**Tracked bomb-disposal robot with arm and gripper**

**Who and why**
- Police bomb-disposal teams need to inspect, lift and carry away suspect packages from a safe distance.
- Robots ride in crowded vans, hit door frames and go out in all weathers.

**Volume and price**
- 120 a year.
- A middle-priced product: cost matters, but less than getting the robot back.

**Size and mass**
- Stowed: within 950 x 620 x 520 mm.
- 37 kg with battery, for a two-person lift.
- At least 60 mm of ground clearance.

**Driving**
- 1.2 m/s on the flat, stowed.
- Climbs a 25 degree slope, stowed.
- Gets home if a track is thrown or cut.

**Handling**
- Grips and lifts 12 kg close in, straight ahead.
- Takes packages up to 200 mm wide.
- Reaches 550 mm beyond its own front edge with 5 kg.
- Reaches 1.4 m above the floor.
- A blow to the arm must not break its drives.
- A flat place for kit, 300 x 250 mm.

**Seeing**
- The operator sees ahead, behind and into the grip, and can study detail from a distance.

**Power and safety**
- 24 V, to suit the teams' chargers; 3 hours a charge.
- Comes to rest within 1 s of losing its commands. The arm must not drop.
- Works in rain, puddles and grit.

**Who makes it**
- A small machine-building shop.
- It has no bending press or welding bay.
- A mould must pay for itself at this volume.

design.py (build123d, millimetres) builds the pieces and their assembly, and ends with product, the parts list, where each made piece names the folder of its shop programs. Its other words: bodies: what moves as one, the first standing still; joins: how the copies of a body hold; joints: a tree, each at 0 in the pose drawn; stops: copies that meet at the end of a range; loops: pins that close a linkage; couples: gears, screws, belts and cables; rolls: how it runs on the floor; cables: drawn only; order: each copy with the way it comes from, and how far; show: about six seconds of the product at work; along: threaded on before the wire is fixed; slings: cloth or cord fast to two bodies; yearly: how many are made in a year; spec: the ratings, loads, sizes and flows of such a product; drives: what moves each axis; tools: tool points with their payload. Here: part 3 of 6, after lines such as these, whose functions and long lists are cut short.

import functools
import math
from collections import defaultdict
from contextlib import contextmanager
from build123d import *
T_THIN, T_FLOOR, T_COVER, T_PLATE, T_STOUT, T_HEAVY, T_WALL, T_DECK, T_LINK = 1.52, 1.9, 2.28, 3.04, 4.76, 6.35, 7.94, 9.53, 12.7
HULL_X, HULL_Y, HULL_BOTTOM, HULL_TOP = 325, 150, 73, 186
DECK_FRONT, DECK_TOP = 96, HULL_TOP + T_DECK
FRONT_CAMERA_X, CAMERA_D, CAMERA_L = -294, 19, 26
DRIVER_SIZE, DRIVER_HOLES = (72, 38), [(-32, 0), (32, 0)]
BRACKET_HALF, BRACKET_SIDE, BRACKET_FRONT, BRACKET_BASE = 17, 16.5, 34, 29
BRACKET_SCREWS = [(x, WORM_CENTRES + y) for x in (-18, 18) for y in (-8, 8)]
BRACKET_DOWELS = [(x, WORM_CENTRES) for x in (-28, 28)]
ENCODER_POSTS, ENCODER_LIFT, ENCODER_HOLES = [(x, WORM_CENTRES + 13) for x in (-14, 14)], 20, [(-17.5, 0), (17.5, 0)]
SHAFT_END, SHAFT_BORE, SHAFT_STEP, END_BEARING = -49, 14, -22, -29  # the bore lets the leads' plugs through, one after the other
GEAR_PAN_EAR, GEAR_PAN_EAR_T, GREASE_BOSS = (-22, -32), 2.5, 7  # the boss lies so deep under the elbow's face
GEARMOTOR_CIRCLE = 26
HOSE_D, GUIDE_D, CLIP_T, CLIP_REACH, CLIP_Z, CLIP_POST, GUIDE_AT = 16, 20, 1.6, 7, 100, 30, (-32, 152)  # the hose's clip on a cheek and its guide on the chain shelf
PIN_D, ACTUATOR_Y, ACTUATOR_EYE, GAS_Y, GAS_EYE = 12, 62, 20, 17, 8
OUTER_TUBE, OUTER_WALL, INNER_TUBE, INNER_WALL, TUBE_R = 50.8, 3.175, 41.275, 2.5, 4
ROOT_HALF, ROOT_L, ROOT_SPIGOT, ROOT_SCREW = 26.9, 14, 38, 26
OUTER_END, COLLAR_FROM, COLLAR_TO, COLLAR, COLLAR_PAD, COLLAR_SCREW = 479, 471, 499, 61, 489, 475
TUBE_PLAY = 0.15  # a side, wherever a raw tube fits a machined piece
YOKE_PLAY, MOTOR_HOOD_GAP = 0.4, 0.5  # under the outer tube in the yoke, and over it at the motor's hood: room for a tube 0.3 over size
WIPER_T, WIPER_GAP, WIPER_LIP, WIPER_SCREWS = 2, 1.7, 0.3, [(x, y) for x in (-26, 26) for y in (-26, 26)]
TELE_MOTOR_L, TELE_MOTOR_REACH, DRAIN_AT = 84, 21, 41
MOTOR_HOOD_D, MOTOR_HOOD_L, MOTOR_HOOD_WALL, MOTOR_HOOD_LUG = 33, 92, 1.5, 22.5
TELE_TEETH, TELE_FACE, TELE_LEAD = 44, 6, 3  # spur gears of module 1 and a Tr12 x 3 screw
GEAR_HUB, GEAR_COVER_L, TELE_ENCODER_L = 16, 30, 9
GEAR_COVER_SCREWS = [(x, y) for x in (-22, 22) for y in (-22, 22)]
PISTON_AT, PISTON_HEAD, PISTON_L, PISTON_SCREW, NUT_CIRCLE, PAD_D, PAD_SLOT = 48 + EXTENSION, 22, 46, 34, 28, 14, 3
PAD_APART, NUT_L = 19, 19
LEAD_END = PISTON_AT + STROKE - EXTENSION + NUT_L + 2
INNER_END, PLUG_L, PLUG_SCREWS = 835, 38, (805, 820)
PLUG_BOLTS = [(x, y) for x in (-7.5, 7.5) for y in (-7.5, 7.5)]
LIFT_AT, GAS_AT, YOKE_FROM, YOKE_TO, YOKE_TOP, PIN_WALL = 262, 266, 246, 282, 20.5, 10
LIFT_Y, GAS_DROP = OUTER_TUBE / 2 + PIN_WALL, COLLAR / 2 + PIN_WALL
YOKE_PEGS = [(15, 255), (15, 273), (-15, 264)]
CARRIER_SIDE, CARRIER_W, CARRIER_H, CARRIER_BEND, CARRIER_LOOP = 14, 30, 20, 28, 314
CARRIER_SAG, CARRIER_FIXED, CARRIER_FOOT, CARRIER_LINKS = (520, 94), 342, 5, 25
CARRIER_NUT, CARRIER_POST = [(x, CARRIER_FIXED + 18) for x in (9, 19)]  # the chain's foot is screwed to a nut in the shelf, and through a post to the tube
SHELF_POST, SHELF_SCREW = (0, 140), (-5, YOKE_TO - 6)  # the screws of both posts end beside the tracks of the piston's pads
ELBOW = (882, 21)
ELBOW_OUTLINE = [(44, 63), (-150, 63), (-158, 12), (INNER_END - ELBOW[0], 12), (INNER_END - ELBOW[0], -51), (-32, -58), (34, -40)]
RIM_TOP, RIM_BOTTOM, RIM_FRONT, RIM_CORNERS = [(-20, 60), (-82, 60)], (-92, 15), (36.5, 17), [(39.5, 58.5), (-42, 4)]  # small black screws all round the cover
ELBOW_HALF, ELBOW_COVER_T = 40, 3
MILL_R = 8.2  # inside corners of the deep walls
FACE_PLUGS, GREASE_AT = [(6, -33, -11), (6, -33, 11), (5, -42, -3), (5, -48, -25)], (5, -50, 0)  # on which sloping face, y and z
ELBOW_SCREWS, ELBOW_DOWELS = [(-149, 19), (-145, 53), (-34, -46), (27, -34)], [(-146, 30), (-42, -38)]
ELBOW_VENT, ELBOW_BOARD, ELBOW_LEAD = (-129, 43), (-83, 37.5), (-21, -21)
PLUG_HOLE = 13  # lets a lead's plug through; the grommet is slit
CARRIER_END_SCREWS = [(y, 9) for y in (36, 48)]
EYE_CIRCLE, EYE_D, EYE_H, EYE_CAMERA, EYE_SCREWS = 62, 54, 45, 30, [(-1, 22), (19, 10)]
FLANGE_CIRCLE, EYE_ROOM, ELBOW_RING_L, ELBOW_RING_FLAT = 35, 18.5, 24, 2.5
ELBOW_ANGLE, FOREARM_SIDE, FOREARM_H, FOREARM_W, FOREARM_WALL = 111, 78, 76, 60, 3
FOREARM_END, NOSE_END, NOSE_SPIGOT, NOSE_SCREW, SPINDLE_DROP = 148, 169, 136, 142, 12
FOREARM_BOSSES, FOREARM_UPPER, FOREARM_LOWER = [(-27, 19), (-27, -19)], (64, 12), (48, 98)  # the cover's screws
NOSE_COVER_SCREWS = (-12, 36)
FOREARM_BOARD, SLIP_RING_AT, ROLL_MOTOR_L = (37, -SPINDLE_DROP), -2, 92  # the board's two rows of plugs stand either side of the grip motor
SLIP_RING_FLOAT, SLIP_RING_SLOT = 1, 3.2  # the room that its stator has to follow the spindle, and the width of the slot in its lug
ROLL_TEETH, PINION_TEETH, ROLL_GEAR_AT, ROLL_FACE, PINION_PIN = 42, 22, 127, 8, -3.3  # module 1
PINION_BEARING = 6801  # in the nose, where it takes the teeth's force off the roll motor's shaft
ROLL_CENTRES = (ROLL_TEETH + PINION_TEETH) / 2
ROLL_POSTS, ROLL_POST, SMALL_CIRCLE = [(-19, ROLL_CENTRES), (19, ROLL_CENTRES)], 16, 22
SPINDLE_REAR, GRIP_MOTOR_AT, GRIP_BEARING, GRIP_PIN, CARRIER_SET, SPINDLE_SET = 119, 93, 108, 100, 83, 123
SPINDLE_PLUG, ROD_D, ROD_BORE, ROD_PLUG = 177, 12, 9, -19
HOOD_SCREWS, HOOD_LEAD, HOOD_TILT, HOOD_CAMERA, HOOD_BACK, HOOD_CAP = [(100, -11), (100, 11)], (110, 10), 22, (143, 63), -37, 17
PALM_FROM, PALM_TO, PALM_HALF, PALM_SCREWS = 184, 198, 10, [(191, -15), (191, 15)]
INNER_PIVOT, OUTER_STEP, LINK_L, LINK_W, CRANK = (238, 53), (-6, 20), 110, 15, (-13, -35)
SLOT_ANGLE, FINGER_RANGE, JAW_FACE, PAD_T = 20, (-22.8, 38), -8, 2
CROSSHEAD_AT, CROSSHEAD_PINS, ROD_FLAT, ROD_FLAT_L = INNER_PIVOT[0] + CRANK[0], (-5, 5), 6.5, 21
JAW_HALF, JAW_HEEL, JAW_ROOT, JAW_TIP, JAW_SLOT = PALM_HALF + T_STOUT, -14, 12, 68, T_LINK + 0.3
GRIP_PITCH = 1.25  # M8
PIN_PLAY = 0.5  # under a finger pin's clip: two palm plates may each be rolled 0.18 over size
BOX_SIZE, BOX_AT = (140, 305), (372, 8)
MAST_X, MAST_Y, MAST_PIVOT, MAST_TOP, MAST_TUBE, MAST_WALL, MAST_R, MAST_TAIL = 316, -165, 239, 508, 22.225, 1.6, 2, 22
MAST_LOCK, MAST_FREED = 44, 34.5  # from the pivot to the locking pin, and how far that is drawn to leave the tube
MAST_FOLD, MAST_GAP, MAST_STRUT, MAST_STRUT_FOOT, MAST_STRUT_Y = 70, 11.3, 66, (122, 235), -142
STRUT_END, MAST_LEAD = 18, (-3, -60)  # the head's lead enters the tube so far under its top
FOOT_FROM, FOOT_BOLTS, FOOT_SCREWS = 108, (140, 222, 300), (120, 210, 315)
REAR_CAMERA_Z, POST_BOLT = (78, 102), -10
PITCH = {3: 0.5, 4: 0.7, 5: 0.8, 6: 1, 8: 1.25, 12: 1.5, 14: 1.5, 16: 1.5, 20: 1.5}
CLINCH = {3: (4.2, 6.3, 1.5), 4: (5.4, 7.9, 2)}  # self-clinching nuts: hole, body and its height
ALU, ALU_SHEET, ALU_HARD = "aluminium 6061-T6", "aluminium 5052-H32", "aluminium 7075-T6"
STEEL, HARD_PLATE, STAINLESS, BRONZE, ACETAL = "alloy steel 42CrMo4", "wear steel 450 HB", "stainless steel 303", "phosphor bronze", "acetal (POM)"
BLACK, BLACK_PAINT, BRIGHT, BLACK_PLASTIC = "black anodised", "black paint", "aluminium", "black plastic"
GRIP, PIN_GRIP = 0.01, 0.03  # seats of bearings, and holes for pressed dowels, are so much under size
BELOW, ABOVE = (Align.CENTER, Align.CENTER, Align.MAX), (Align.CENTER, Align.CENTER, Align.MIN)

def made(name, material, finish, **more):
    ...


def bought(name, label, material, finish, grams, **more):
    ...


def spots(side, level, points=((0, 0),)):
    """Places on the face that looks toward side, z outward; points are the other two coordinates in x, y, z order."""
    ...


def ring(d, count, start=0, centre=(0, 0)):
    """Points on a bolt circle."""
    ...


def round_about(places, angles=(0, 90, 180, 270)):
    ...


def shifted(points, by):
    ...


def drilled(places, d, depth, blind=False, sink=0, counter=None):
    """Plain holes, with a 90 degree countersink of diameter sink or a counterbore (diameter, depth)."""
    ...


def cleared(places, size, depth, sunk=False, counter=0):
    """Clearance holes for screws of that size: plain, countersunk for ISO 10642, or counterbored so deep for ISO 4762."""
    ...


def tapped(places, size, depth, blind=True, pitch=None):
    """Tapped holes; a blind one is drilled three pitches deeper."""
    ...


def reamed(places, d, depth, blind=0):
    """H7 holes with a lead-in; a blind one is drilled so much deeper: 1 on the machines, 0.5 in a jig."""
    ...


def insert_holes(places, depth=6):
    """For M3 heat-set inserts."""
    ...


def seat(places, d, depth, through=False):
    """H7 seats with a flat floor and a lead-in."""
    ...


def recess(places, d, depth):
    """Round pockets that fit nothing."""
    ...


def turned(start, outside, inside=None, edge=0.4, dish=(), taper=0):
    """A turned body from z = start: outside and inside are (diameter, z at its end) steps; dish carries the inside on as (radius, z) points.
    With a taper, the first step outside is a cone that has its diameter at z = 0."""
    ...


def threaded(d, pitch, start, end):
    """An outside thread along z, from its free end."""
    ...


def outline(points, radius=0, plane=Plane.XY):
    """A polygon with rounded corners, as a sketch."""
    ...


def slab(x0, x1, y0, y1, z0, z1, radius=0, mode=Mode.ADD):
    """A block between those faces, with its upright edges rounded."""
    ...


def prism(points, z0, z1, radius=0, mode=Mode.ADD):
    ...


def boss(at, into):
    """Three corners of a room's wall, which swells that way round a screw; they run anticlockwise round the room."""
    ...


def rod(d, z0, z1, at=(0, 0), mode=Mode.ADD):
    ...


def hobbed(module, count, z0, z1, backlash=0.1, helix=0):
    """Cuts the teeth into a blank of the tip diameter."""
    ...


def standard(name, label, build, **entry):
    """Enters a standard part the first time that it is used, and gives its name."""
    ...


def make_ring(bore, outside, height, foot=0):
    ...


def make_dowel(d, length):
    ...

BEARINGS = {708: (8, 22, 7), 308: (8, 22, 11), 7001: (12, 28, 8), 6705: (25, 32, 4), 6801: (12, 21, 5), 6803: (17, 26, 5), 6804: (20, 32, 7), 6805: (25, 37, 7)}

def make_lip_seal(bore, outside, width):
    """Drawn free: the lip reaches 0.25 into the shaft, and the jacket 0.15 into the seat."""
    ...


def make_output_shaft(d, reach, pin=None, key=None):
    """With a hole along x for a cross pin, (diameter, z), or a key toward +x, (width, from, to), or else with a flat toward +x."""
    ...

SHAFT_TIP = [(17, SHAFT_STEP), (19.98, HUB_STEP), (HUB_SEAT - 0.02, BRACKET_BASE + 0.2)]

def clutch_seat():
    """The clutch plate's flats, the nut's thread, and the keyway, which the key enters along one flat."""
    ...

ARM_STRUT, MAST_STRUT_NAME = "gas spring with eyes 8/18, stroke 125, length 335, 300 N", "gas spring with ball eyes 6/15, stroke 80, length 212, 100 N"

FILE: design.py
@bought("Mast strut body", MAST_STRUT_NAME, "steel", BLACK_PAINT, 42)
def make_mast_strut_body():
    with BuildPart() as body:
        turned(STRUT_END, [(15, 116)], [(0, STRUT_END + 2), (6.1, 116)], edge=1)
    return body.part


@bought("Mast strut rod", MAST_STRUT_NAME, "steel", "chrome", 19)
def make_mast_strut_rod():
    with BuildPart() as part:
        rod(6, -106, -STRUT_END)
    return part.part


@bought("Mast strut end", MAST_STRUT_NAME, "steel", "zinc steel", 9)
def make_mast_strut_end():
    with BuildPart() as end:
        Sphere(7.5)
        slab(-8, 8, -3.5, 3.5, -8, 8, mode=Mode.INTERSECT)
        rod(6.8, 4, 10)
        rod(10, 10, STRUT_END)
        drilled(spots("+Y", 3.5), 6.1, 7)
    return end.part


# ---------------------------------------------------------------- upper arm: z along the arm from the shoulder, y up, x to the left

OUTER_SPIGOT, INNER_SPIGOT = OUTER_TUBE / 2 - OUTER_WALL - TUBE_PLAY, INNER_TUBE / 2 - INNER_WALL - TUBE_PLAY
ROOT_SCREWS = [(y, ROOT_SCREW) for y in (-14, 0, 14)]
COLLAR_SCREWS = [(x, COLLAR_SCREW) for x in (-14, 14)]
ROOT_OUTLINE = [(-ROOT_HALF, -ROOT_HALF), (ROOT_HALF, -ROOT_HALF), (ROOT_HALF, TELE_TEETH + 12), (12, TELE_TEETH + ROOT_HALF), (-12, TELE_TEETH + ROOT_HALF), (-ROOT_HALF, TELE_TEETH + 12)]
MOTOR_EAR, GEAR_COVER_FLOOR = 6 - ROOT_L, 2 - ROOT_L - GEAR_COVER_L
MOTOR_HOOD_SCREWS = [(way * MOTOR_HOOD_LUG, TELE_TEETH) for way in (-1, 1)]
MOTOR_HOOD_LEAD = spots("+Z", MOTOR_EAR + MOTOR_HOOD_L, [(0, TELE_TEETH)])
GEAR_COVER_LEAD = spots("-X", -ROOT_HALF, [(TELE_TEETH, GEAR_COVER_FLOOR + 5.5)])


def square(half, z0, z1, radius, mode=Mode.ADD):
    slab(-half, half, -half, half, z0, z1, radius, mode)


def both(axis, level, points):
    """Places on two opposite faces."""
    return spots("+" + axis, level, points) + spots("-" + axis, -level, points)


def pad_places(level, z):
    """One on each side, and two above and below, which carry the load and keep the tube from twisting."""
    return both("X", level, [(0, z)]) + both("Y", level, [(way * PAD_APART / 2, z) for way in (-1, 1)])


PAD_LOCKS = spots("+Z", COLLAR_TO, [tuple(at.position)[:2] for at in pad_places(COLLAR / 2 - 4.7, 0)])


@made("Root block", ALU, BLACK)
def make_root_block():
    with BuildPart() as block:
        prism(ROOT_OUTLINE, -ROOT_L, MOTOR_EAR, 3)
        square(ROOT_HALF, MOTOR_EAR, ROOT_L, 3)
        square(OUTER_SPIGOT, ROOT_L, ROOT_SPIGOT, 3)
        seat(spots("-Z", -ROOT_L) + spots("+Z", ROOT_SPIGOT), 22 - GRIP, 7)
        recess(spots("+Z", ROOT_SPIGOT), 18.5, ROOT_SPIGOT + ROOT_L)
        recess(spots("-Z", -ROOT_L, [(0, TELE_TEETH)]), 18.1, 6)
        cleared(spots("-Z", -ROOT_L, ring(GEARMOTOR_CIRCLE, 4, 45, (0, TELE_TEETH))), 3, 6, sunk=True)
        tapped(spots("-Z", -ROOT_L, GEAR_COVER_SCREWS), 3, 7)
        tapped(spots("-Z", -ROOT_L, MOTOR_HOOD_SCREWS), 3, 6, blind=False)
        reamed(spots("+X", ROOT_HALF, [(0, 0)]), 18, 2 * ROOT_HALF)
        tapped(both("X", OUTER_SPIGOT, ROOT_SCREWS), 4, 6.5)
    return block.part


@made("Gear cover", "PA12", BLACK_PLASTIC)
def make_gear_cover():
    with BuildPart() as cover:
        prism(ROOT_OUTLINE, -ROOT_L - GEAR_COVER_L, -ROOT_L, 3)
        for y in (0, TELE_TEETH):
            rod(TELE_TEETH + 4.5, GEAR_COVER_FLOOR, -ROOT_L, (0, y), Mode.SUBTRACT)
        rod(25, GEAR_COVER_FLOOR, GEAR_COVER_FLOOR + 2, (0, TELE_TEETH))  # centres the encoder
        recess(spots("+Z", GEAR_COVER_FLOOR + 2, [(0, TELE_TEETH)]), 22.2, 2)
        drilled(GEAR_COVER_LEAD, 6, 3)
        cleared(spots("-Z", -ROOT_L - GEAR_COVER_L, GEAR_COVER_SCREWS), 3, GEAR_COVER_L, counter=GEAR_COVER_L - 20)
        drilled(spots("-Z", -ROOT_L - GEAR_COVER_L, [(0, -22.5)]), 3, 2)  # drain
    return cover.part


@made("Motor hood", "PA12", BLACK_PLASTIC)
def make_motor_hood():
    """Keeps the weather off the telescope's motor. It sits on the root block alone; a bead of sealant shuts the gap to the outer tube"""
    end, inner = MOTOR_EAR + MOTOR_HOOD_L, MOTOR_HOOD_D / 2
    outer = inner + MOTOR_HOOD_WALL
    with BuildPart() as hood:
        slab(-MOTOR_HOOD_LUG - 4, MOTOR_HOOD_LUG + 4, TELE_TEETH - 5, TELE_TEETH + 5, MOTOR_EAR, MOTOR_EAR + 3, 3)
        for r, z, mode in ((outer, end, Mode.ADD), (inner, end - 3, Mode.SUBTRACT)):
            with BuildSketch(Plane.XY.offset(MOTOR_EAR)) as arch:
                with Locations((0, TELE_TEETH)):
                    Circle(r)
                    Rectangle(2 * r, TELE_TEETH - OUTER_TUBE / 2 - MOTOR_HOOD_GAP, align=(Align.CENTER, Align.MAX))
            extrude(arch.sketch, z - MOTOR_EAR, mode=mode)
        square(ROOT_HALF, MOTOR_EAR, ROOT_L + 0.3, 0, Mode.SUBTRACT)
        cleared(spots("+Z", MOTOR_EAR + 3, MOTOR_HOOD_SCREWS), 3, 3)
        drilled(MOTOR_HOOD_LEAD, 9, 3)
    return hood.part


TELE_ENCODER = "absolute multi-turn on-axis magnetic encoder kit 22 mm, 4096 turns without a battery, SSI, 5 V"


@bought("Telescope encoder", TELE_ENCODER, "ABS", BLACK_PLASTIC, 7)
def make_telescope_encoder():
    """Counts the 100 turns of the stroke from a magnet on the motor's shaft, with the supply cut too"""
    with BuildPart() as encoder:
        turned(0, [(22, TELE_ENCODER_L)])
    return encoder.part


standard("Telescope encoder magnet", TELE_ENCODER, lambda: make_dowel(6, 2.5), material="steel", finish="nickel", grams=0.5)


@made("Telescope gear", "steel C45", "zinc steel")
def make_telescope_gear():
    with BuildPart() as gear:
        turned(-GEAR_HUB, [(17, -2 - TELE_FACE), (TELE_TEETH + 2, -2), (12, 0)])
        hobbed(1, TELE_TEETH, -2 - TELE_FACE, -2)
        reamed(spots("+Z", 0), 8, GEAR_HUB)
        tapped(spots("+X", 8.5, [(0, -12)]), 4, 5.2, blind=False)
    return gear.part


LEAD_SCREW = "stainless trapezoidal lead screw Tr12 x 3, 410 long, ends machined, with bronze flange nut"


@bought("Lead screw", LEAD_SCREW, "stainless steel", "stainless steel", 270)
def make_lead_screw():
    with BuildPart() as part:
        turned(-ROOT_L - GEAR_HUB - 11, [(8, ROOT_SPIGOT), (11.95, LEAD_END)])
        tapped(spots("+Z", LEAD_END), 5, 11)
        slab(3.5, 5, -4, 4, -ROOT_L - 15, -ROOT_L - 9, mode=Mode.SUBTRACT)
        threaded(8, PITCH[8], -ROOT_L - GEAR_HUB - 11, -ROOT_L - GEAR_HUB + 1)
    return part.part


@bought("Lead nut", LEAD_SCREW, "bronze", "bronze", 70)
def make_lead_nut():
    with BuildPart() as nut:
        turned(-5, [(35, 0), (21.95, NUT_L)], [(12, NUT_L)])
        cleared(spots("-Z", -5, ring(NUT_CIRCLE, 4, 45)), 3, 5)
    return nut.part


@made("Outer tube", ALU, BLACK)
def make_outer_tube():
    half = OUTER_TUBE / 2
    with BuildPart() as tube:
        square(half, ROOT_L, OUTER_END, TUBE_R)
        square(half - OUTER_WALL, ROOT_L, OUTER_END, TUBE_R - OUTER_WALL, Mode.SUBTRACT)
        cleared(both("X", half, ROOT_SCREWS), 4, OUTER_WALL)
        tapped(both("Y", half, COLLAR_SCREWS) + spots("+Y", half, [CARRIER_POST, SHELF_POST]), 3, OUTER_WALL, blind=False)
        drilled(both("X", half, YOKE_PEGS), 5.1, OUTER_WALL)
        drilled(spots("-Y", -half, [(0, DRAIN_AT)]), 5, OUTER_WALL)  # drains the tube and lets it breathe
    return tube.part


def plug_screws(half):
    return spots("-X", -half, [(0, z) for z in PLUG_SCREWS]) + spots("-Y", -half, [(0, z) for z in PLUG_SCREWS])


@made("Inner tube", ALU, BLACK)
def make_inner_tube():
    half = INNER_TUBE / 2
    with BuildPart() as tube:
        square(half, PISTON_AT + PISTON_HEAD, INNER_END, TUBE_R)
        square(half - INNER_WALL, PISTON_AT + PISTON_HEAD, INNER_END, TUBE_R - INNER_WALL, Mode.SUBTRACT)
        cleared(round_about(spots("+X", half, [(0, PISTON_AT + PISTON_SCREW)])), 3, INNER_WALL, sunk=True)
        cleared(plug_screws(half), 5, INNER_WALL)
    return tube.part

@made("Piston", ALU, BRIGHT)
def make_piston():
    with BuildPart() as piston:
        square(INNER_TUBE / 2, 0, PISTON_HEAD, TUBE_R)
        square(INNER_SPIGOT, PISTON_HEAD, PISTON_L, 3)
        seat(spots("-Z", 0), 22, NUT_L + 1)
        drilled(spots("+Z", PISTON_L), 16.5, PISTON_L - NUT_L - 1)
        tapped(spots("-Z", 0, ring(NUT_CIRCLE, 4, 45)), 3, 8)
        drilled(pad_places(INNER_TUBE / 2, PISTON_HEAD / 2), PAD_D, 3.5)
        tapped(round_about(spots("+X", INNER_SPIGOT, [(0, PISTON_SCREW)])), 3, 6.5)
    return piston.part


@made("Piston pad", ACETAL, "white plastic")
def make_piston_pad():
    """Shimmed in its pocket to suit the bore of each batch of tube"""
    with BuildPart() as pad:
        turned(0, [(PAD_D - 0.1, 5)])
    return pad.part


@made("Collar", ALU, BRIGHT)
def make_collar():
    with BuildPart() as collar:
        square(COLLAR / 2, COLLAR_FROM, COLLAR_TO, 2)
        square(OUTER_TUBE / 2 + TUBE_PLAY, COLLAR_FROM, OUTER_END, 3.5, Mode.SUBTRACT)
        square(INNER_TUBE / 2 + 0.5, OUTER_END, COLLAR_TO, 3.5, Mode.SUBTRACT)
        cleared(both("Y", COLLAR / 2, COLLAR_SCREWS), 3, (COLLAR - OUTER_TUBE) / 2)
        tapped(pad_places(COLLAR / 2, COLLAR_PAD), PAD_D, (COLLAR - INNER_TUBE) / 2 - 0.5, blind=False)
        tapped(PAD_LOCKS, 3, COLLAR_TO - COLLAR_PAD - PAD_D / 2 + 0.3, blind=False)
        tapped(spots("+Z", COLLAR_TO, WIPER_SCREWS), 3, 7)
    return collar.part


def wiper_frame(window, radius, thick):
    square(COLLAR / 2, 0, thick, 2)
    square(window / 2, 0, thick, radius, Mode.SUBTRACT)
    cleared(spots("+Z", thick, WIPER_SCREWS), 3, thick)


@made("Wiper", "rubber NBR", "black rubber")
def make_wiper():
    """Strips water and grit off the inner tube. Drawn free: its edge reaches into the tube, and its plate squeezes it by 15 %."""
    with BuildPart() as wiper:
        wiper_frame(INNER_TUBE - 2 * WIPER_LIP, TUBE_R - WIPER_LIP, WIPER_T)
    return wiper.part


@made("Wiper plate", ALU_SHEET, BRIGHT)
def make_wiper_plate():
    with BuildPart() as plate:
        wiper_frame(INNER_TUBE + 5, TUBE_R + 2.5, T_THIN)
    return plate.part


@made("Collar pad", ACETAL, "light grey plastic")
def make_collar_pad():
    """Screwed in until the inner tube slides without shake, then locked by a set screw."""
    with BuildPart() as pad:
        turned(-9.8, [(PAD_D, 0)], edge=1)
        threaded(PAD_D, PITCH[PAD_D], 0, -9.8)
        slab(-PAD_D, PAD_D, -PAD_SLOT / 2, PAD_SLOT / 2, -2, 0, mode=Mode.SUBTRACT)
    return pad.part


@made("Tube plug", ALU, BRIGHT)
def make_tube_plug():
    with BuildPart() as plug:
        square(INNER_SPIGOT, INNER_END - PLUG_L, INNER_END, 3)
        square(13, INNER_END - PLUG_L, INNER_END - 8, 6.5, Mode.SUBTRACT)
        cleared(spots("-Z", INNER_END - 8, PLUG_BOLTS), 6, 8)
        tapped(plug_screws(INNER_SPIGOT), 5, INNER_SPIGOT - 13, blind=False)
    return plug.part


@made("Strut yoke", ALU, BLACK)
def make_strut_yoke():
    """A closed ring round the outer tube, with the actuators' pin above and the gas struts' below.
    The tips of its six screws stand as pegs in the tube's walls"""
    half, top, lug, window = COLLAR / 2, OUTER_TUBE / 2 + YOKE_TOP, GAS_Y - GAS_EYE / 2 - 0.2, OUTER_TUBE / 2 + TUBE_PLAY
    with BuildPart() as yoke:
        slab(-half, half, -half, top, YOKE_FROM, YOKE_TO)
        slab(-lug, lug, -GAS_DROP - PIN_WALL, -half, YOKE_FROM, YOKE_TO)
        slab(-window, window, -OUTER_TUBE / 2 - YOKE_PLAY, window, YOKE_FROM, YOKE_TO, 3.5, Mode.SUBTRACT)
        reamed(spots("+X", half, [(LIFT_Y, LIFT_AT)]), PIN_D, 2 * half)
        reamed(spots("+X", lug, [(-GAS_DROP, GAS_AT)]), PIN_D, 2 * lug)
        tapped(both("X", half, YOKE_PEGS), 5, half - window, blind=False)
        tapped(spots("+Y", top, [SHELF_SCREW]), 3, 8)
    return yoke.part


SHELF_TOP = OUTER_TUBE / 2 + YOKE_TOP + T_THIN


@made("Chain shelf", ALU_SHEET, BLACK)
def make_chain_shelf():
    """The cable chain rolls out on it: x across the arm, y along it."""
    with BuildPart() as shelf:
        slab(-20, CARRIER_SIDE + CARRIER_W / 2, 130, CARRIER_FIXED + 26, 0, T_THIN, 5)
        slab(GUIDE_AT[0] - 6, 0, GUIDE_AT[1] - 8, GUIDE_AT[1] + 8, 0, T_THIN, 5)
        cleared(spots("+Z", T_THIN, [CARRIER_POST, SHELF_POST, SHELF_SCREW]), 3, T_THIN)
        drilled(spots("+Z", T_THIN, [CARRIER_NUT]), CLINCH[3][0], T_THIN)
        cleared(spots("+Z", T_THIN, [GUIDE_AT]), 4, T_THIN)
    return shelf.part


def on_elbow(k, y, z):
    """A place on a sloping face of the elbow, the one that begins at corner k of its outline."""
    a, b = Vector(ELBOW_OUTLINE[k]), Vector(ELBOW_OUTLINE[(k + 1) % len(ELBOW_OUTLINE)])
    point, along = a + (b - a) * ((y - a.Y) / (b.Y - a.Y)), (a - b).normalized()
    return Plane((point.X, point.Y, z), x_dir=along, z_dir=(-along.Y, along.X, 0)).location


on_tail = functools.partial(on_elbow, 1)
FACE_PLUG_PLACES = [on_elbow(*p) for p in FACE_PLUGS]
GREASE_INLET = on_elbow(*GREASE_AT) * Pos(0, 0, -GREASE_BOSS)


@bought("Cable chain", f"cable chain, nylon, 15 x 25 inside, bend radius 28, {CARRIER_LINKS} links, with end brackets", "PA6", "#232326 plastic", 180, flexible=True)
def make_cable_chain():
    """x along the arm, y up, z to the right."""
    low = SHELF_TOP + CARRIER_H / 2
    high, side = low + 2 * CARRIER_BEND, -CARRIER_SIDE
    end = Pos(*ELBOW) * on_tail(42, side)
    last = (end * Pos(0, 0, 13)).position
    with BuildLine() as path:
        Line((CARRIER_FIXED, low), (CARRIER_LOOP, low))
        ThreePointArc((CARRIER_LOOP, low), (CARRIER_LOOP - CARRIER_BEND, low + CARRIER_BEND), (CARRIER_LOOP, high))
        ThreePointArc((CARRIER_LOOP, high), CARRIER_SAG, (last.X, last.Y))
    pins = [path.wire() @ (k / CARRIER_LINKS) for k in range(CARRIER_LINKS + 1)]
    links = [Pos((a + b) / 2) * Rot(0, 0, math.degrees(math.atan2(b.Y - a.Y, b.X - a.X))) for a, b in zip(pins, pins[1:])]
    with BuildPart() as link:
        with BuildSketch(Plane.XY.offset(side - CARRIER_W / 2), Plane.XY.offset(side + CARRIER_W / 2 - 2.5)):
            SlotCenterToCenter(20, CARRIER_H - 0.2)
        extrude(amount=2.5)
        with Locations((0, 8.7, side), (0, -8.7, side)):
            Box(11, 2.2, CARRIER_W - 2)
    with BuildPart() as chain:
        add([link.part.moved(at) for at in links])
        recess(spots("-Z", side - CARRIER_W / 2, [(p.X, p.Y) for p in pins]), 6, 1)
        slab(CARRIER_FIXED, CARRIER_FIXED + 25, SHELF_TOP, SHELF_TOP + CARRIER_FOOT, side - CARRIER_W / 2 + 1, side + CARRIER_W / 2 - 1)
        cleared(spots("+Y", SHELF_TOP + CARRIER_FOOT, [(z, -x) for x, z in (CARRIER_NUT, CARRIER_POST)]), 3, CARRIER_FOOT)
        with Locations(Pos(*ELBOW) * on_tail(42, side + CARRIER_W / 2 + 6)):
            Box(CARRIER_H + 2, 16, 4, align=ABOVE)
        with Locations(Pos(*ELBOW) * on_tail(42, side + CARRIER_W / 2 - 0.5)):
            Box(12, 3, 12, align=ABOVE)
        cleared([Pos(*ELBOW) * on_tail(*p) * Pos(0, 0, 4) for p in CARRIER_END_SCREWS], 3, 4)
    return chain.part


# ---------------------------------------------------------------- elbow: about its axis, x along the upper arm, z toward the forearm

ELBOW_LID = ELBOW_COVER_T - ELBOW_HALF
FOREARM_NEAR = FOREARM_SIDE - FOREARM_W / 2
ELBOW_RIM_SCREWS = [*RIM_TOP, RIM_BOTTOM, RIM_FRONT, *RIM_CORNERS]
ELBOW_ROOM = [(39.5, 53), (33, 60), *[p for at in RIM_TOP for p in boss(at, (0, -1))], (-139, 60), (-139, 15), *boss(RIM_BOTTOM, (0, 1)),
              (-37, 15), (-37, -28), (-20, -48), (14, -40), (33.5, -16), *boss(RIM_FRONT, (-1, 0))]
EYE_SET = spots("+Z", EYE_H, [(-12, 0)])
EYE_FRONT = spots("-X", 4 - EYE_D / 2, [(0, EYE_CAMERA)])[0]


@made("Elbow housing", ALU, BLACK)
def make_elbow_housing():
    with BuildPart() as housing:
        prism(ELBOW_OUTLINE, ELBOW_LID, ELBOW_HALF)
        fillet([e for e in housing.edges().filter_by(Axis.Z) if math.dist(tuple(e.center())[:2], ELBOW_OUTLINE[3]) < 0.1], MILL_R)
        prism(ELBOW_ROOM, ELBOW_LID, BRACKET_BASE, MILL_R, Mode.SUBTRACT)
        slab(-139, -52, 18.5, 56.5, BRACKET_BASE, ELBOW_HALF - 3, MILL_R, Mode.SUBTRACT)
        seat(spots("-Z", BRACKET_BASE), 37 - GRIP, 7)
        seat(spots("+Z", ELBOW_HALF), 32, 4, through=True)
        cleared(spots("+Z", ELBOW_HALF, BRACKET_SCREWS), 5, ELBOW_HALF - BRACKET_BASE, sunk=True)
        reamed(spots("+Z", ELBOW_HALF, BRACKET_DOWELS), 4, ELBOW_HALF - BRACKET_BASE)
        tapped(spots("-Z", ELBOW_LID, ELBOW_SCREWS), 4, 9)
        tapped(spots("-Z", ELBOW_LID, ELBOW_RIM_SCREWS), 3, 6.5)
        tapped(spots("-Z", BRACKET_BASE, [GEAR_PAN_EAR]), 3, 5)
        reamed(spots("-Z", ELBOW_LID, ELBOW_DOWELS), 3 - PIN_GRIP, 7, blind=1)
        tapped(spots("-X", INNER_END - ELBOW[0], shifted(PLUG_BOLTS, (-ELBOW[1], 0))), 6, 13, blind=False)
        tapped([on_tail(*p) for p in CARRIER_END_SCREWS], 3, 7)
        drilled([on_tail(42, -CARRIER_SIDE - 7)], PLUG_HOLE, 17)
        for at, wall in zip(FACE_PLUG_PLACES, (20, 20, 17, 6.5)):  # for tool brackets; screws shut them
            tapped([at], 3, wall, blind=False)
        tapped([on_elbow(*GREASE_AT)], 6, 6, blind=False)
    return housing.part


NIPPLE_HEAD = [(6, 0), (8, 3), (5, 6), (8, 13)]


@bought("Grease nipple", "long grease nipple DIN 71412 A M6, shank 16, with a black cap", "steel", "blackened steel", 5)
def make_grease_nipple():
    """Its plain end reaches through the elbow's wall into the gear pan."""
    with BuildPart() as nipple:
        turned(-16, [(5.3, -6), *NIPPLE_HEAD], edge=1)
        threaded(6, PITCH[6], -6, 0)
    return nipple.part


@bought("Pan nipple", "long grease nipple DIN 71412 A M6, thread-forming, shank 11, with a black cap", "steel", "blackened steel", 4)
def make_pan_nipple():
    with BuildPart() as nipple:
        turned(-11, NIPPLE_HEAD, edge=1)
        threaded(6, -PITCH[6], -11, 0)
    return nipple.part


@made("Elbow cover", ALU, BLACK)
def make_elbow_cover():
    with BuildPart() as cover:
        prism(ELBOW_OUTLINE, -ELBOW_HALF, ELBOW_LID)
        fillet([e for e in cover.edges().filter_by(Axis.Z) if math.dist(tuple(e.center())[:2], ELBOW_OUTLINE[3]) < 0.1], MILL_R)
        rod(46, ELBOW_LID, END_BEARING)
        seat(spots("+Z", END_BEARING), 26, 5)  # a sliding fit: the cover lifts off, and bearing and encoder ring stay on the shaft
        recess(spots("-Z", -ELBOW_HALF), 23.5, 6)
        cleared(spots("-Z", -ELBOW_HALF, ELBOW_SCREWS), 4, ELBOW_COVER_T)
        cleared(spots("-Z", -ELBOW_HALF, ELBOW_RIM_SCREWS), 3, ELBOW_COVER_T)
        reamed(spots("+Z", ELBOW_LID, ELBOW_DOWELS), 3, ELBOW_COVER_T)
        tapped(spots("-Z", -ELBOW_HALF, ENCODER_HOLES), 3, ELBOW_HALF + END_BEARING, blind=False)
        drilled(spots("-Z", -ELBOW_HALF, [ELBOW_LEAD]), PLUG_HOLE, ELBOW_COVER_T)
        tapped(spots("-Z", -ELBOW_HALF, ring(EYE_CIRCLE, 4)), 3, ELBOW_COVER_T, blind=False)
        drilled(spots("-Z", -ELBOW_HALF, shifted(DRIVER_HOLES, ELBOW_BOARD)), CLINCH[3][0], ELBOW_COVER_T)
        drilled(spots("-Z", -ELBOW_HALF, [ELBOW_VENT]), 12.2, ELBOW_COVER_T)
    return cover.part


@made("Elbow shaft", STEEL, "steel")
def make_elbow_shaft():
    with BuildPart() as shaft:
        turned(SHAFT_END, [*SHAFT_TIP, (25, ELBOW_HALF + 0.5), (45, FOREARM_NEAR), (21.97, FOREARM_NEAR + 3)], [(SHAFT_BORE, BRACKET_BASE + 1), (17, FOREARM_NEAR + 3)])
        clutch_seat()
        tapped(spots("+Z", FOREARM_NEAR, ring(FLANGE_CIRCLE, 6)), 5, FOREARM_NEAR - ELBOW_HALF - 0.5, blind=False)
    return shaft.part


ELBOW_RING = "capsule slip ring 14 x 24 with a flange, 12 circuits of 2 A, gold contacts, for CAN and video"


@bought("Elbow slip ring barrel", ELBOW_RING, "ABS", BLACK_PLASTIC, 7)
def make_elbow_slip_ring_barrel():
    """Turns with the elbow's shaft, in whose end it sits"""
    with BuildPart() as barrel:
        turned(-1, [(17, 0), (SHAFT_BORE - 0.1, ELBOW_RING_L)], [(7.1, 2), (9.1, ELBOW_RING_L - 2), (0, ELBOW_RING_L)], edge=0)
    return barrel.part


@bought("Elbow slip ring stub", ELBOW_RING, "brass", "brass", 6)
def make_elbow_slip_ring_stub():
    with BuildPart() as stub:
        turned(-8, [(7, 2.05), (9, ELBOW_RING_L - 2.05)], edge=0)
        for way in (-1, 1):
            slab(*sorted((way * ELBOW_RING_FLAT, way * 4)), -4, 4, -8, -1.5, mode=Mode.SUBTRACT)
    return stub.part


@made("Elbow camera housing", "PA12", "#d2d3d5 plastic")
def make_elbow_camera_housing():
    """Covers the encoder and holds a camera that looks along -x; y is up."""
    r = EYE_D / 2
    with BuildPart() as housing:
        rod(EYE_D, 0, EYE_H)
        prism([(-23, -14), (-7, -40), (7, -40), (23, -14)], 0, EYE_H)
        with BuildSketch():
            Circle(r + 1)
            with PolarLocations(EYE_CIRCLE / 2 - 3, 4, 45):
                SlotCenterToCenter(6, 8)
        extrude(amount=3)
        recess(spots("-Z", 0), 47, EYE_ROOM)
        slab(-7, 7, -37.5, 0, 0, EYE_ROOM, 5, Mode.SUBTRACT)
        slab(3 - r, -17.5, -12, 12, EYE_ROOM - 5, EYE_ROOM)  # backs the window's seat
        for way in (-1, 1):  # a fork that keeps the slip ring's stub from turning
            prong = [(ELBOW_RING_FLAT + 0.1, EYE_ROOM), (ELBOW_RING_FLAT + 0.1, 12), (ELBOW_RING_FLAT + 0.9, 11), (5.5, 11), (5.5, EYE_ROOM)]
            extrude(outline([(way * x, z) for x, z in prong], plane=Plane.XZ), 4, both=True)
        recess(spots("+Z", EYE_H, [(4, 9)]), 22, 3)
        recess(spots("-X", -r, [(0, EYE_CAMERA)]), 30, 4)
        slab(-r, 4 - r, -6, 6, EYE_CAMERA, EYE_H, mode=Mode.SUBTRACT)  # the window's recess runs out through the end face
        drilled([EYE_FRONT], CAMERA_D + 0.5, CAMERA_L + 4, counter=(24, 4))
        drilled([EYE_FRONT * Pos(0, 0, -CAMERA_L - 4)], 14, 11)  # the lead bends behind the camera
        drilled(spots("-Z", EYE_ROOM, [(14.5, 0)]), 12, EYE_CAMERA - EYE_ROOM)
        drilled(spots("+Z", EYE_H, EYE_SCREWS), 2.3, 10.5)
        insert_holes(EYE_SET)
        cleared(spots("-Z", 0, ring(EYE_CIRCLE, 4, 45)), 3, 3)
    return housing.part


@made("Camera window", "acrylic", "clear")
def make_camera_window():
    with BuildPart() as window:
        turned(0, [(23.9, 4), (29, 12)], [(19, 10), (0, 12)])
    return window.part


# ---------------------------------------------------------------- forearm: x from the elbow toward the wrist, z away from the upper arm

FOREARM_LID = FOREARM_W / 2 - T_COVER
FOREARM_INSIDE = FOREARM_H / 2 - FOREARM_WALL
FOREARM_RIM_SCREWS = FOREARM_BOSSES + [(x, FOREARM_INSIDE) for x in FOREARM_UPPER] + [(x, -FOREARM_INSIDE) for x in FOREARM_LOWER]
FOREARM_COVER_SCREWS = FOREARM_RIM_SCREWS + [(NOSE_SCREW, y - SPINDLE_DROP) for y in NOSE_COVER_SCREWS]
SLIP_RING_SCREW = spots("-Y", -FOREARM_H / 2, [(SLIP_RING_AT + 10, 0)])


def forearm_outline(inset, end):
    r = FOREARM_H / 2 - inset
    with BuildSketch() as sketch:
        Circle(r)
        Rectangle(end, 2 * r, align=(Align.MIN, Align.CENTER))
    return sketch.sketch


def nose_screws(level):
    return both("Y", level, [(NOSE_SCREW, z) for z in (-20, 20)])


@made("Forearm", ALU, BLACK)
def make_forearm():
    half, r, mouth = FOREARM_W / 2, FOREARM_INSIDE, FOREARM_END + 20
    upper, lower = [[p for x in along for p in boss((x, way * r), (0, -way * 0.85))] for along, way in ((FOREARM_UPPER, 1), (FOREARM_LOWER, -1))]
    with BuildPart() as forearm:
        extrude(Pos(0, 0, -half) * forearm_outline(0, FOREARM_END), half + FOREARM_LID)
        prism([(mouth, -r), (mouth, r), *upper, (-8, r), (-22, 22), (-22, -22), (-8, -r), *lower], 5 - half, half, 7, Mode.SUBTRACT)
        prism([(mouth, -r), (mouth, r), *upper[:3], (24, r), (24, -r), *lower], FOREARM_WALL - half, 5 - half, 7, Mode.SUBTRACT)
        seat(spots("-Z", -half), 22, 5, through=True)
        cleared(spots("+Z", 5 - half, ring(FLANGE_CIRCLE, 6)), 5, 5)
        tapped(spots("+Z", FOREARM_LID, FOREARM_RIM_SCREWS), 3, 7)
        cleared(nose_screws(FOREARM_H / 2), 3, FOREARM_WALL, sunk=True)
        tapped(spots("+Y", FOREARM_H / 2, HOOD_SCREWS), 3, FOREARM_WALL, blind=False)
        drilled(spots("+Y", FOREARM_H / 2, [HOOD_LEAD]), 9, FOREARM_WALL)  # beside the roll motor
        tapped(SLIP_RING_SCREW, 3, FOREARM_WALL, blind=False)
    return forearm.part


@made("Forearm cover", ALU_SHEET, BLACK)
def make_forearm_cover():
    with BuildPart() as cover:
        extrude(forearm_outline(0, FOREARM_END), T_COVER)
        cleared(spots("+Z", T_COVER, FOREARM_COVER_SCREWS), 3, T_COVER)
        drilled(spots("+Z", T_COVER, shifted(DRIVER_HOLES, FOREARM_BOARD)), CLINCH[3][0], T_COVER)
    return cover.part


HOOD_EYE = Pos(*HOOD_CAMERA) * Rot(0, 0, -HOOD_TILT) * Rot(0, 90, 0)
HOOD_SET = [HOOD_EYE * at for at in spots("+X", 16, [(0, -16)])]


@made("Gripper camera hood", "PA12", BLACK_PLASTIC)
def make_gripper_camera_hood():
    top = FOREARM_H / 2
    corner = lambda along, up: tuple((HOOD_EYE * Pos(0, up, along)).position)[:2]
    with BuildPart() as hood:
        prism([(94, top), (134, top), corner(0, -16), corner(0, 15), corner(HOOD_BACK, 15)], -16, 16, 1.5)
        drilled([HOOD_EYE], CAMERA_D + 0.5, CAMERA_L)
        with Locations(HOOD_EYE * Pos(-3.5, -8.5, -CAMERA_L - 4.5)):  # the lead bends behind the camera
            Box(21, 31, 9, mode=Mode.SUBTRACT)
        drilled(spots("-Y", top, [HOOD_LEAD]), 9, 18)
        insert_holes(HOOD_SET, 7)
        cleared(spots("+Y", top + 45, HOOD_SCREWS), 3, 45, counter=38)
    return hood.part


@made("Hood cap", "PA12", "#d2d3d5 plastic")
def make_hood_cap():
    """The bright block on the hood: z along the camera, y up from the hood's top."""
    with BuildPart() as cap:
        slab(-16, 16, 0, HOOD_CAP, HOOD_BACK + 2, HOOD_BACK + 29)
        fillet(cap.faces().sort_by(Axis.Y)[-1].edges(), 1.5)
        slab(-13, 13, 0, HOOD_CAP - 2, HOOD_BACK + 5, HOOD_BACK + 26, mode=Mode.SUBTRACT)
    return cap.part


# ---------------------------------------------------------------- wrist: z along the roll axis from the elbow, y up

@made("Wrist nose", ALU, BLACK)
def make_wrist_nose():
    half, high = FOREARM_W / 2, FOREARM_H / 2
    inside = high - FOREARM_WALL - 0.1
    with BuildPart() as nose:
        slab(-half, half, SPINDLE_DROP - high, SPINDLE_DROP + high, FOREARM_END, NOSE_END)
        slab(-FOREARM_LID, half - FOREARM_WALL - 0.1, SPINDLE_DROP - inside, SPINDLE_DROP + inside, NOSE_SPIGOT, FOREARM_END, 1)
        _, outside, width = BEARINGS[PINION_BEARING]
        seat(spots("-Z", NOSE_SPIGOT, [(0, ROLL_CENTRES)]), outside - GRIP, width)
        recess(spots("-Z", NOSE_SPIGOT, [(0, ROLL_CENTRES)]), outside - 2, NOSE_END - NOSE_SPIGOT - 3)
        seat(spots("-Z", NOSE_SPIGOT), 37 - GRIP, 7)
        seat(spots("+Z", NOSE_END), 37 - GRIP, 12)
        recess(spots("+Z", NOSE_END), 34, NOSE_END - NOSE_SPIGOT)
        tapped(spots("-Z", NOSE_SPIGOT, ROLL_POSTS), 3, 7)
        tapped([Pos(0, SPINDLE_DROP, 0) * at for at in both("Y", inside, [(x, NOSE_SCREW) for x in (-20, 20)])], 3, 6)
        tapped(spots("-X", -FOREARM_LID, [(y, NOSE_SCREW) for y in NOSE_COVER_SCREWS]), 3, 6.5)
    return nose.part


@made("Spindle", ALU_HARD, BRIGHT)
def make_spindle():
    with BuildPart() as spindle:
        turned(SPINDLE_REAR, [(25, NOSE_END - 5), (28, NOSE_END + 1), (34, PALM_FROM + 1), (46, PALM_TO)])
        reamed(spots("-Z", SPINDLE_REAR), ROD_D, PALM_TO - SPINDLE_REAR)
        drilled(spots("-Z", SPINDLE_REAR), 16, 5, blind=True)  # room for the grip screw's nut
        seat(spots("+Z", PALM_TO), 18, 3)
        for way in (-1, 1):
            slab(*sorted((way * PALM_HALF, way * 24)), -24, 24, PALM_FROM, PALM_TO, mode=Mode.SUBTRACT)
        tapped(spots("+X", PALM_HALF, [(y, z) for z, y in PALM_SCREWS]), 4, 2 * PALM_HALF, blind=False)
        drilled(round_about(spots("+X", 12.5, [(0, SPINDLE_SET)]), (0, 180)), 4.1, 2)
        tapped(spots("+X", 17, [(0, SPINDLE_PLUG)]), 6, 11.9, blind=False)  # the push rod is greased here
    return spindle.part


@made("Roll gear", ALU_HARD, BLACK)
def make_roll_gear():
    """Its tail carries the grip motor and the grip screw's thrust bearing"""
    end = ROLL_GEAR_AT + ROLL_FACE
    with BuildPart() as gear:
        turned(GRIP_MOTOR_AT - 18, [(34, ROLL_GEAR_AT), (ROLL_TEETH + 2, end), (28.5, NOSE_SPIGOT)], [(28.05, GRIP_MOTOR_AT), (19, GRIP_BEARING), (22 - GRIP, SPINDLE_REAR), (25.02, NOSE_SPIGOT)])
        hobbed(1, ROLL_TEETH, ROLL_GEAR_AT, end)
        tapped(round_about(spots("+X", 17, [(0, SPINDLE_SET)]), (0, 180)), 4, 4.9, blind=False)
        tapped(round_about(spots("+X", 17, [(0, CARRIER_SET)]), (0, 90)), 3, 3.3, blind=False)
        drilled(round_about(spots("+X", 17, [(0, GRIP_PIN)]), (0, 180)), 5, 8.2)
    return gear.part


@made("Roll pinion", "steel C45", "steel")
def make_roll_pinion():
    journal, _, width = BEARINGS[PINION_BEARING]
    end = NOSE_SPIGOT - ROLL_GEAR_AT + width
    with BuildPart() as pinion:
        turned(-6.5, [(14, 0), (PINION_TEETH + 2, ROLL_FACE), (journal, end)])
        hobbed(1, PINION_TEETH, 0, ROLL_FACE)
        reamed(spots("+Z", end), 8, end + 6.5)
        reamed(spots("+X", 7, [(0, PINION_PIN)]), 3, 14)
    return pinion.part


@made("Roll motor plate", ALU, BRIGHT)
def make_roll_motor_plate():
    with BuildPart() as plate:
        slab(-24, 24, -13, 13, 0, T_PLATE, 5)
        recess(spots("+Z", T_PLATE), 14.2, T_PLATE)
        cleared(spots("+Z", T_PLATE, ring(SMALL_CIRCLE, 4, 45)), 3, T_PLATE, sunk=True)
        cleared(spots("+Z", T_PLATE, shifted(ROLL_POSTS, (0, -ROLL_CENTRES))), 3, T_PLATE)
    return plate.part


GRIP_MOTOR = "planetary gear motor 28 mm, 24 V 30 W, 84:1, 79 rpm, 2.7 N m, encoder, rear stub"


@bought("Grip motor case", GRIP_MOTOR, "steel", "dark grey paint", 190)
def make_grip_motor_case():
    with BuildPart() as case:
        turned(SLIP_RING_AT - GRIP_MOTOR_AT, [(8, -73), (24, -65), (27, -33), (28, 0)], [(0, -8), (6.1, 0)])
    return case.part


standard("Grip motor shaft", GRIP_MOTOR, lambda: make_output_shaft(6, 11, (2, GRIP_PIN - GRIP_MOTOR_AT)), material="steel", finish="steel", grams=5)
WRIST_RING = "through-bore slip ring 8 x 22, 6 circuits of 2 A"


@bought("Wrist slip ring stator", WRIST_RING, "ABS", BLACK_PLASTIC, 16)
def make_wrist_slip_ring_stator():
    """Rides on its rotor. Its lug stands clear of the forearm's wall, and a screw's tip in the lug's slot only keeps it from turning"""
    foot = FOREARM_H / 2 - FOREARM_WALL - SPINDLE_DROP - SLIP_RING_FLOAT
    with BuildPart() as stator:
        rod(22, 0, 20)
        slab(-4, 4, -foot, -8, 6, 14)
        rod(12.1, 0, 20, mode=Mode.SUBTRACT)
        with BuildSketch(Plane.XZ.offset(foot)):
            with Locations((0, 10)):
                SlotCenterToCenter(SLIP_RING_FLOAT, SLIP_RING_SLOT, rotation=90)
        extrude(amount=-7, mode=Mode.SUBTRACT)
    return stator.part


standard("Wrist slip ring rotor", WRIST_RING, lambda: make_ring(8.04, 12, 20), material="brass", finish="brass", grams=6)
ROLL_ENCODER = "absolute on-axis magnetic encoder kit 22 mm, 12 bit, SSI, 5 V"


@bought("Roll encoder", ROLL_ENCODER, "ABS", BLACK_PLASTIC, 4)
def make_roll_encoder():
    """Reads the spindle's angle from a magnet on the grip motor's stub, so that a cut supply doesn't lose it"""
    with BuildPart() as encoder:
        turned(-7, [(22, 0)], [(0, -3.5), (9, 0)])
    return encoder.part


standard("Roll encoder magnet", ROLL_ENCODER, lambda: make_dowel(6, 2.5), material="steel", finish="nickel", grams=0.5)


@made("Grip screw", STAINLESS, "stainless steel")
def make_grip_screw():
    with BuildPart() as part:
        turned(GRIP_MOTOR_AT + 0.5, [(12, GRIP_BEARING), (8, PALM_FROM)])
        threaded(8, GRIP_PITCH, PALM_FROM, SPINDLE_REAR - 1)
        reamed(spots("-Z", GRIP_MOTOR_AT + 0.5), 6, 11, blind=1)
        reamed(spots("+X", 6, [(0, GRIP_PIN)]), 2, 12)
    return part.part


@made("Push rod", BRONZE, "bronze")
def make_push_rod():
    """From the crosshead's middle. Its rear end is the grip screw's nut, its shank runs through a wiper, and a plug shuts its bore"""
    with BuildPart() as part:
        turned(-85, [(ROD_D - 0.06, 10 - ROD_FLAT_L), (15.94, 10)])
        drilled(spots("+Z", 10), ROD_BORE, 77, blind=True)
        tapped(spots("-Z", -85), 8, 19)
        for way in (-1, 1):
            slab(*sorted((way * ROD_FLAT, way * 9)), -9, 9, 10 - ROD_FLAT_L, 10, mode=Mode.SUBTRACT)
        reamed(spots("+X", ROD_FLAT, [(0, z) for z in CROSSHEAD_PINS]), 4, 2 * ROD_FLAT)
    return part.part


standard("Bore plug", f"plain blanking plug {ROD_BORE} x 10, brass", lambda: make_dowel(ROD_BORE - 0.05, 10), material="brass", finish="brass", grams=5)
standard("Rod wiper", f"press-in rod wiper {ROD_D} x 18 x 3, NBR", lambda: make_lip_seal(ROD_D, 18, 3), material="rubber NBR", finish="black rubber", grams=1)


# ---------------------------------------------------------------- gripper: x along the roll axis, y out toward a finger

OUTER_PIVOT = (INNER_PIVOT[0] + OUTER_STEP[0], INNER_PIVOT[1] + OUTER_STEP[1])
CRANK_Y = INNER_PIVOT[1] + CRANK[1]


def mirrored(points):
    return [*points, *[(x, -y) for x, y in points[::-1] if y]]


def crosshead_travel(angle):
    """How far the push rod moves to swing the fingers out by that angle."""
    pin = Vector(*CRANK).rotate(Axis.Z, angle)
    return pin.X - CRANK[0] - (pin.Y - CRANK[1]) * math.tan(math.radians(SLOT_ANGLE))


@made("Palm plate", ALU, BLACK)
def make_palm_plate():
    with BuildPart() as plate:
        prism(mirrored([(PALM_FROM, 22), (225, 85), (243, 82), (248, 48), (216, 24), (209, 8)]), 0, T_STOUT, 8)
        cleared(spots("+Z", T_STOUT, PALM_SCREWS), 4, T_STOUT)
        reamed(spots("+Z", T_STOUT, mirrored([INNER_PIVOT, OUTER_PIVOT])), 6, T_STOUT)
    return plate.part


@made("Crosshead", HARD_PLATE, "zinc steel")
def make_crosshead():
    slope = math.tan(math.radians(SLOT_ANGLE))
    point = lambda y, way=1: ((y - CRANK_Y) * slope, way * y)
    with BuildPart() as plate:
        with BuildSketch():
            SlotCenterToCenter(CROSSHEAD_PINS[1] - CROSSHEAD_PINS[0], 11)
            for way in (-1, 1):
                SlotCenterPoint(point(16, way), point(27, way), 12)
                SlotCenterPoint(point(21, way), point(27, way), 5.2, mode=Mode.SUBTRACT)
        extrude(amount=T_PLATE)
        reamed(spots("+Z", T_PLATE, [(x, 0) for x in CROSSHEAD_PINS]), 4, T_PLATE)
    return plate.part


def link_bar():
    """The links are milled to their thickness, since they run in the jaws' forks and between the palm plates."""
    with BuildSketch() as bar:
        with Locations((LINK_L / 2, 0)):
            SlotCenterToCenter(LINK_L, LINK_W)
    return bar.sketch

@made("Outer link", ALU, BLACK)
def make_outer_link():
    with BuildPart() as link:
        extrude(link_bar(), T_LINK / 2, both=True)
        reamed(spots("+Z", T_LINK / 2), 8, T_LINK)
        reamed(spots("+Z", T_LINK / 2, [(LINK_L, 0)]), 6, T_LINK)
    return link.part


@made("Inner link", ALU, BLACK)
def make_inner_link():
    with BuildPart() as link:
        with BuildSketch() as shape:
            add(link_bar())
            SlotCenterPoint((CRANK[0] / 2, CRANK[1] / 2), CRANK, 11)
            fillet(shape.vertices().sort_by_distance((4, -LINK_W / 2))[0], 32)
            fillet(shape.vertices().sort_by_distance((-LINK_W / 2, -3))[0], MILL_R)
        extrude(amount=T_LINK / 2, both=True)
        reamed(spots("+Z", T_LINK / 2), 8, T_LINK)
        reamed(spots("+Z", T_LINK / 2, [(LINK_L, 0)]), 6, T_LINK)
        reamed(spots("+Z", T_LINK / 2, [CRANK]), 5 - PIN_GRIP, T_LINK)
    return link.part


@made("Link bush", BRONZE, "bronze")
def make_link_bush():
    collar = PALM_HALF - T_LINK / 2 - 0.1
    with BuildPart() as bush:
        turned(-6, [(8.03, 0), (11, collar)], edge=0.3)
        reamed(spots("-Z", -6), 6, 6 + collar)
    return bush.part


@made("Finger pin", STEEL, "zinc steel")
def make_finger_pin():
    """Bends to about 250 MPa with 400 N at each jaw"""
    with BuildPart() as pin:
        turned(-JAW_HALF - PIN_PLAY - 2.5, [(5.96, -JAW_HALF - PIN_PLAY - 0.75), (5, -JAW_HALF - PIN_PLAY), (5.96, JAW_HALF), (9, JAW_HALF + 1.5)], edge=0.3)
    return pin.part


@made("Jaw", ALU, BLACK)
def make_jaw():
    with BuildPart() as jaw:
        prism([(-8, JAW_FACE), (JAW_TIP, JAW_FACE), (JAW_TIP, 5), (46, 7), (-4, 28), (JAW_HEEL, 28), (JAW_HEEL, 12)], -JAW_HALF, JAW_HALF)
        fillet(jaw.edges().filter_by(Axis.Z).sort_by_distance((46, 7, 0))[0], 30)
        slab(JAW_HEEL - 1, JAW_ROOT, -10, 30, -JAW_SLOT / 2, JAW_SLOT / 2, mode=Mode.SUBTRACT)
        reamed(spots("+Z", JAW_HALF, [(0, 0), OUTER_STEP]), 6, 2 * JAW_HALF)
        drilled(spots("+Z", JAW_HALF, [(32, 1), (56, -1)]), 4, 2 * JAW_HALF)  # for tool tips
    return jaw.part


@made("Jaw pad", "rubber NR", "black rubber")
def make_jaw_pad():
    with BuildPart() as pad:
        slab(JAW_ROOT, JAW_TIP, -JAW_HALF, JAW_HALF, 0, PAD_T, 1)
    return pad.part


BOX_HALF = INNER_PIVOT[1] + JAW_FACE - PAD_T


@bought("Carton", "cardboard box 305 x 140 x 86, the load", "card", "#3d4272 paint", 300, prop=True)
def make_carton():
    with BuildPart() as carton:
        Box(BOX_SIZE[0], 2 * BOX_HALF, BOX_SIZE[1])
    return carton.part


# ---------------------------------------------------------------- camera mast

def mast_stop(angle, along):
    """Where a sleeve of 8 touches the mast's back, so far from the pivot, when it is folded by that angle."""
    at = Vector(MAST_TUBE / 2 + 4, along).rotate(Axis.Z, angle)
    return (MAST_X + at.X, MAST_PIVOT + at.Y)


MAST_STOPS = [mast_stop(0, 26), mast_stop(MAST_FOLD, -18)]
MAST_LOCKS = [(MAST_X - MAST_LOCK * math.sin(a), MAST_PIVOT + MAST_LOCK * math.cos(a)) for a in (0, math.radians(MAST_FOLD))]
MAST_L = MAST_TOP - MAST_PIVOT


@made("Mast foot", ALU, BLACK)
def make_mast_foot():
    with BuildPart() as foot:
        slab(FOOT_FROM, HULL_X, -MAST_GAP, MAST_GAP, 0, T_DECK)
        cleared(spots("+Z", T_DECK, [(x, 0) for x in FOOT_BOLTS]), 5, T_DECK)
        tapped(spots("-Y", -MAST_GAP, [(x, T_DECK / 2) for x in FOOT_SCREWS]), 4, 2 * MAST_GAP, blind=False)
    return foot.part


@made("Mast cheek", ALU_SHEET, BLACK)
def make_mast_cheek():
    with BuildPart() as cheek:
        prism([(FOOT_FROM, DECK_TOP), (HULL_X, DECK_TOP), (346, 235), (345, 251), (337, 271), (322, 292), (305, 292), (266, 257), (190, 225), (134, 245), (FOOT_FROM, 245)], 0, T_PLATE, 3)
        cleared(spots("+Z", T_PLATE, [(x, DECK_TOP + T_DECK / 2) for x in FOOT_SCREWS]), 4, T_PLATE)
        drilled(spots("+Z", T_PLATE, MAST_STOPS), 4.2, T_PLATE)
        drilled(spots("+Z", T_PLATE, [(MAST_X, MAST_PIVOT), MAST_STRUT_FOOT, *MAST_LOCKS]), 6.2, T_PLATE)
    return cheek.part


@made("Mast tube", ALU, BLACK)
def make_mast_tube():
    half = MAST_TUBE / 2
    with BuildPart() as tube:
        square(half, -MAST_TAIL, MAST_L, MAST_R)
        square(half - MAST_WALL, -MAST_TAIL, MAST_L, MAST_R - MAST_WALL, Mode.SUBTRACT)
        drilled(spots("-Y", -half, [(0, 0), (0, MAST_LOCK), (0, MAST_STRUT)]), 6.2, MAST_TUBE)
        cleared(spots("-Y", -half, [(0, MAST_L + POST_BOLT)]), 4, MAST_TUBE)
        cleared(spots("+X", half, [(0, z) for z in REAR_CAMERA_Z]), 4, MAST_WALL)
        drilled(spots("-X", -half, [(0, z) for z in REAR_CAMERA_Z]), 8, MAST_WALL)  # for screw and key
        drilled(spots("+Y", half, [(MAST_LEAD[0], MAST_L + MAST_LEAD[1])]), 8, MAST_WALL)
    return tube.part
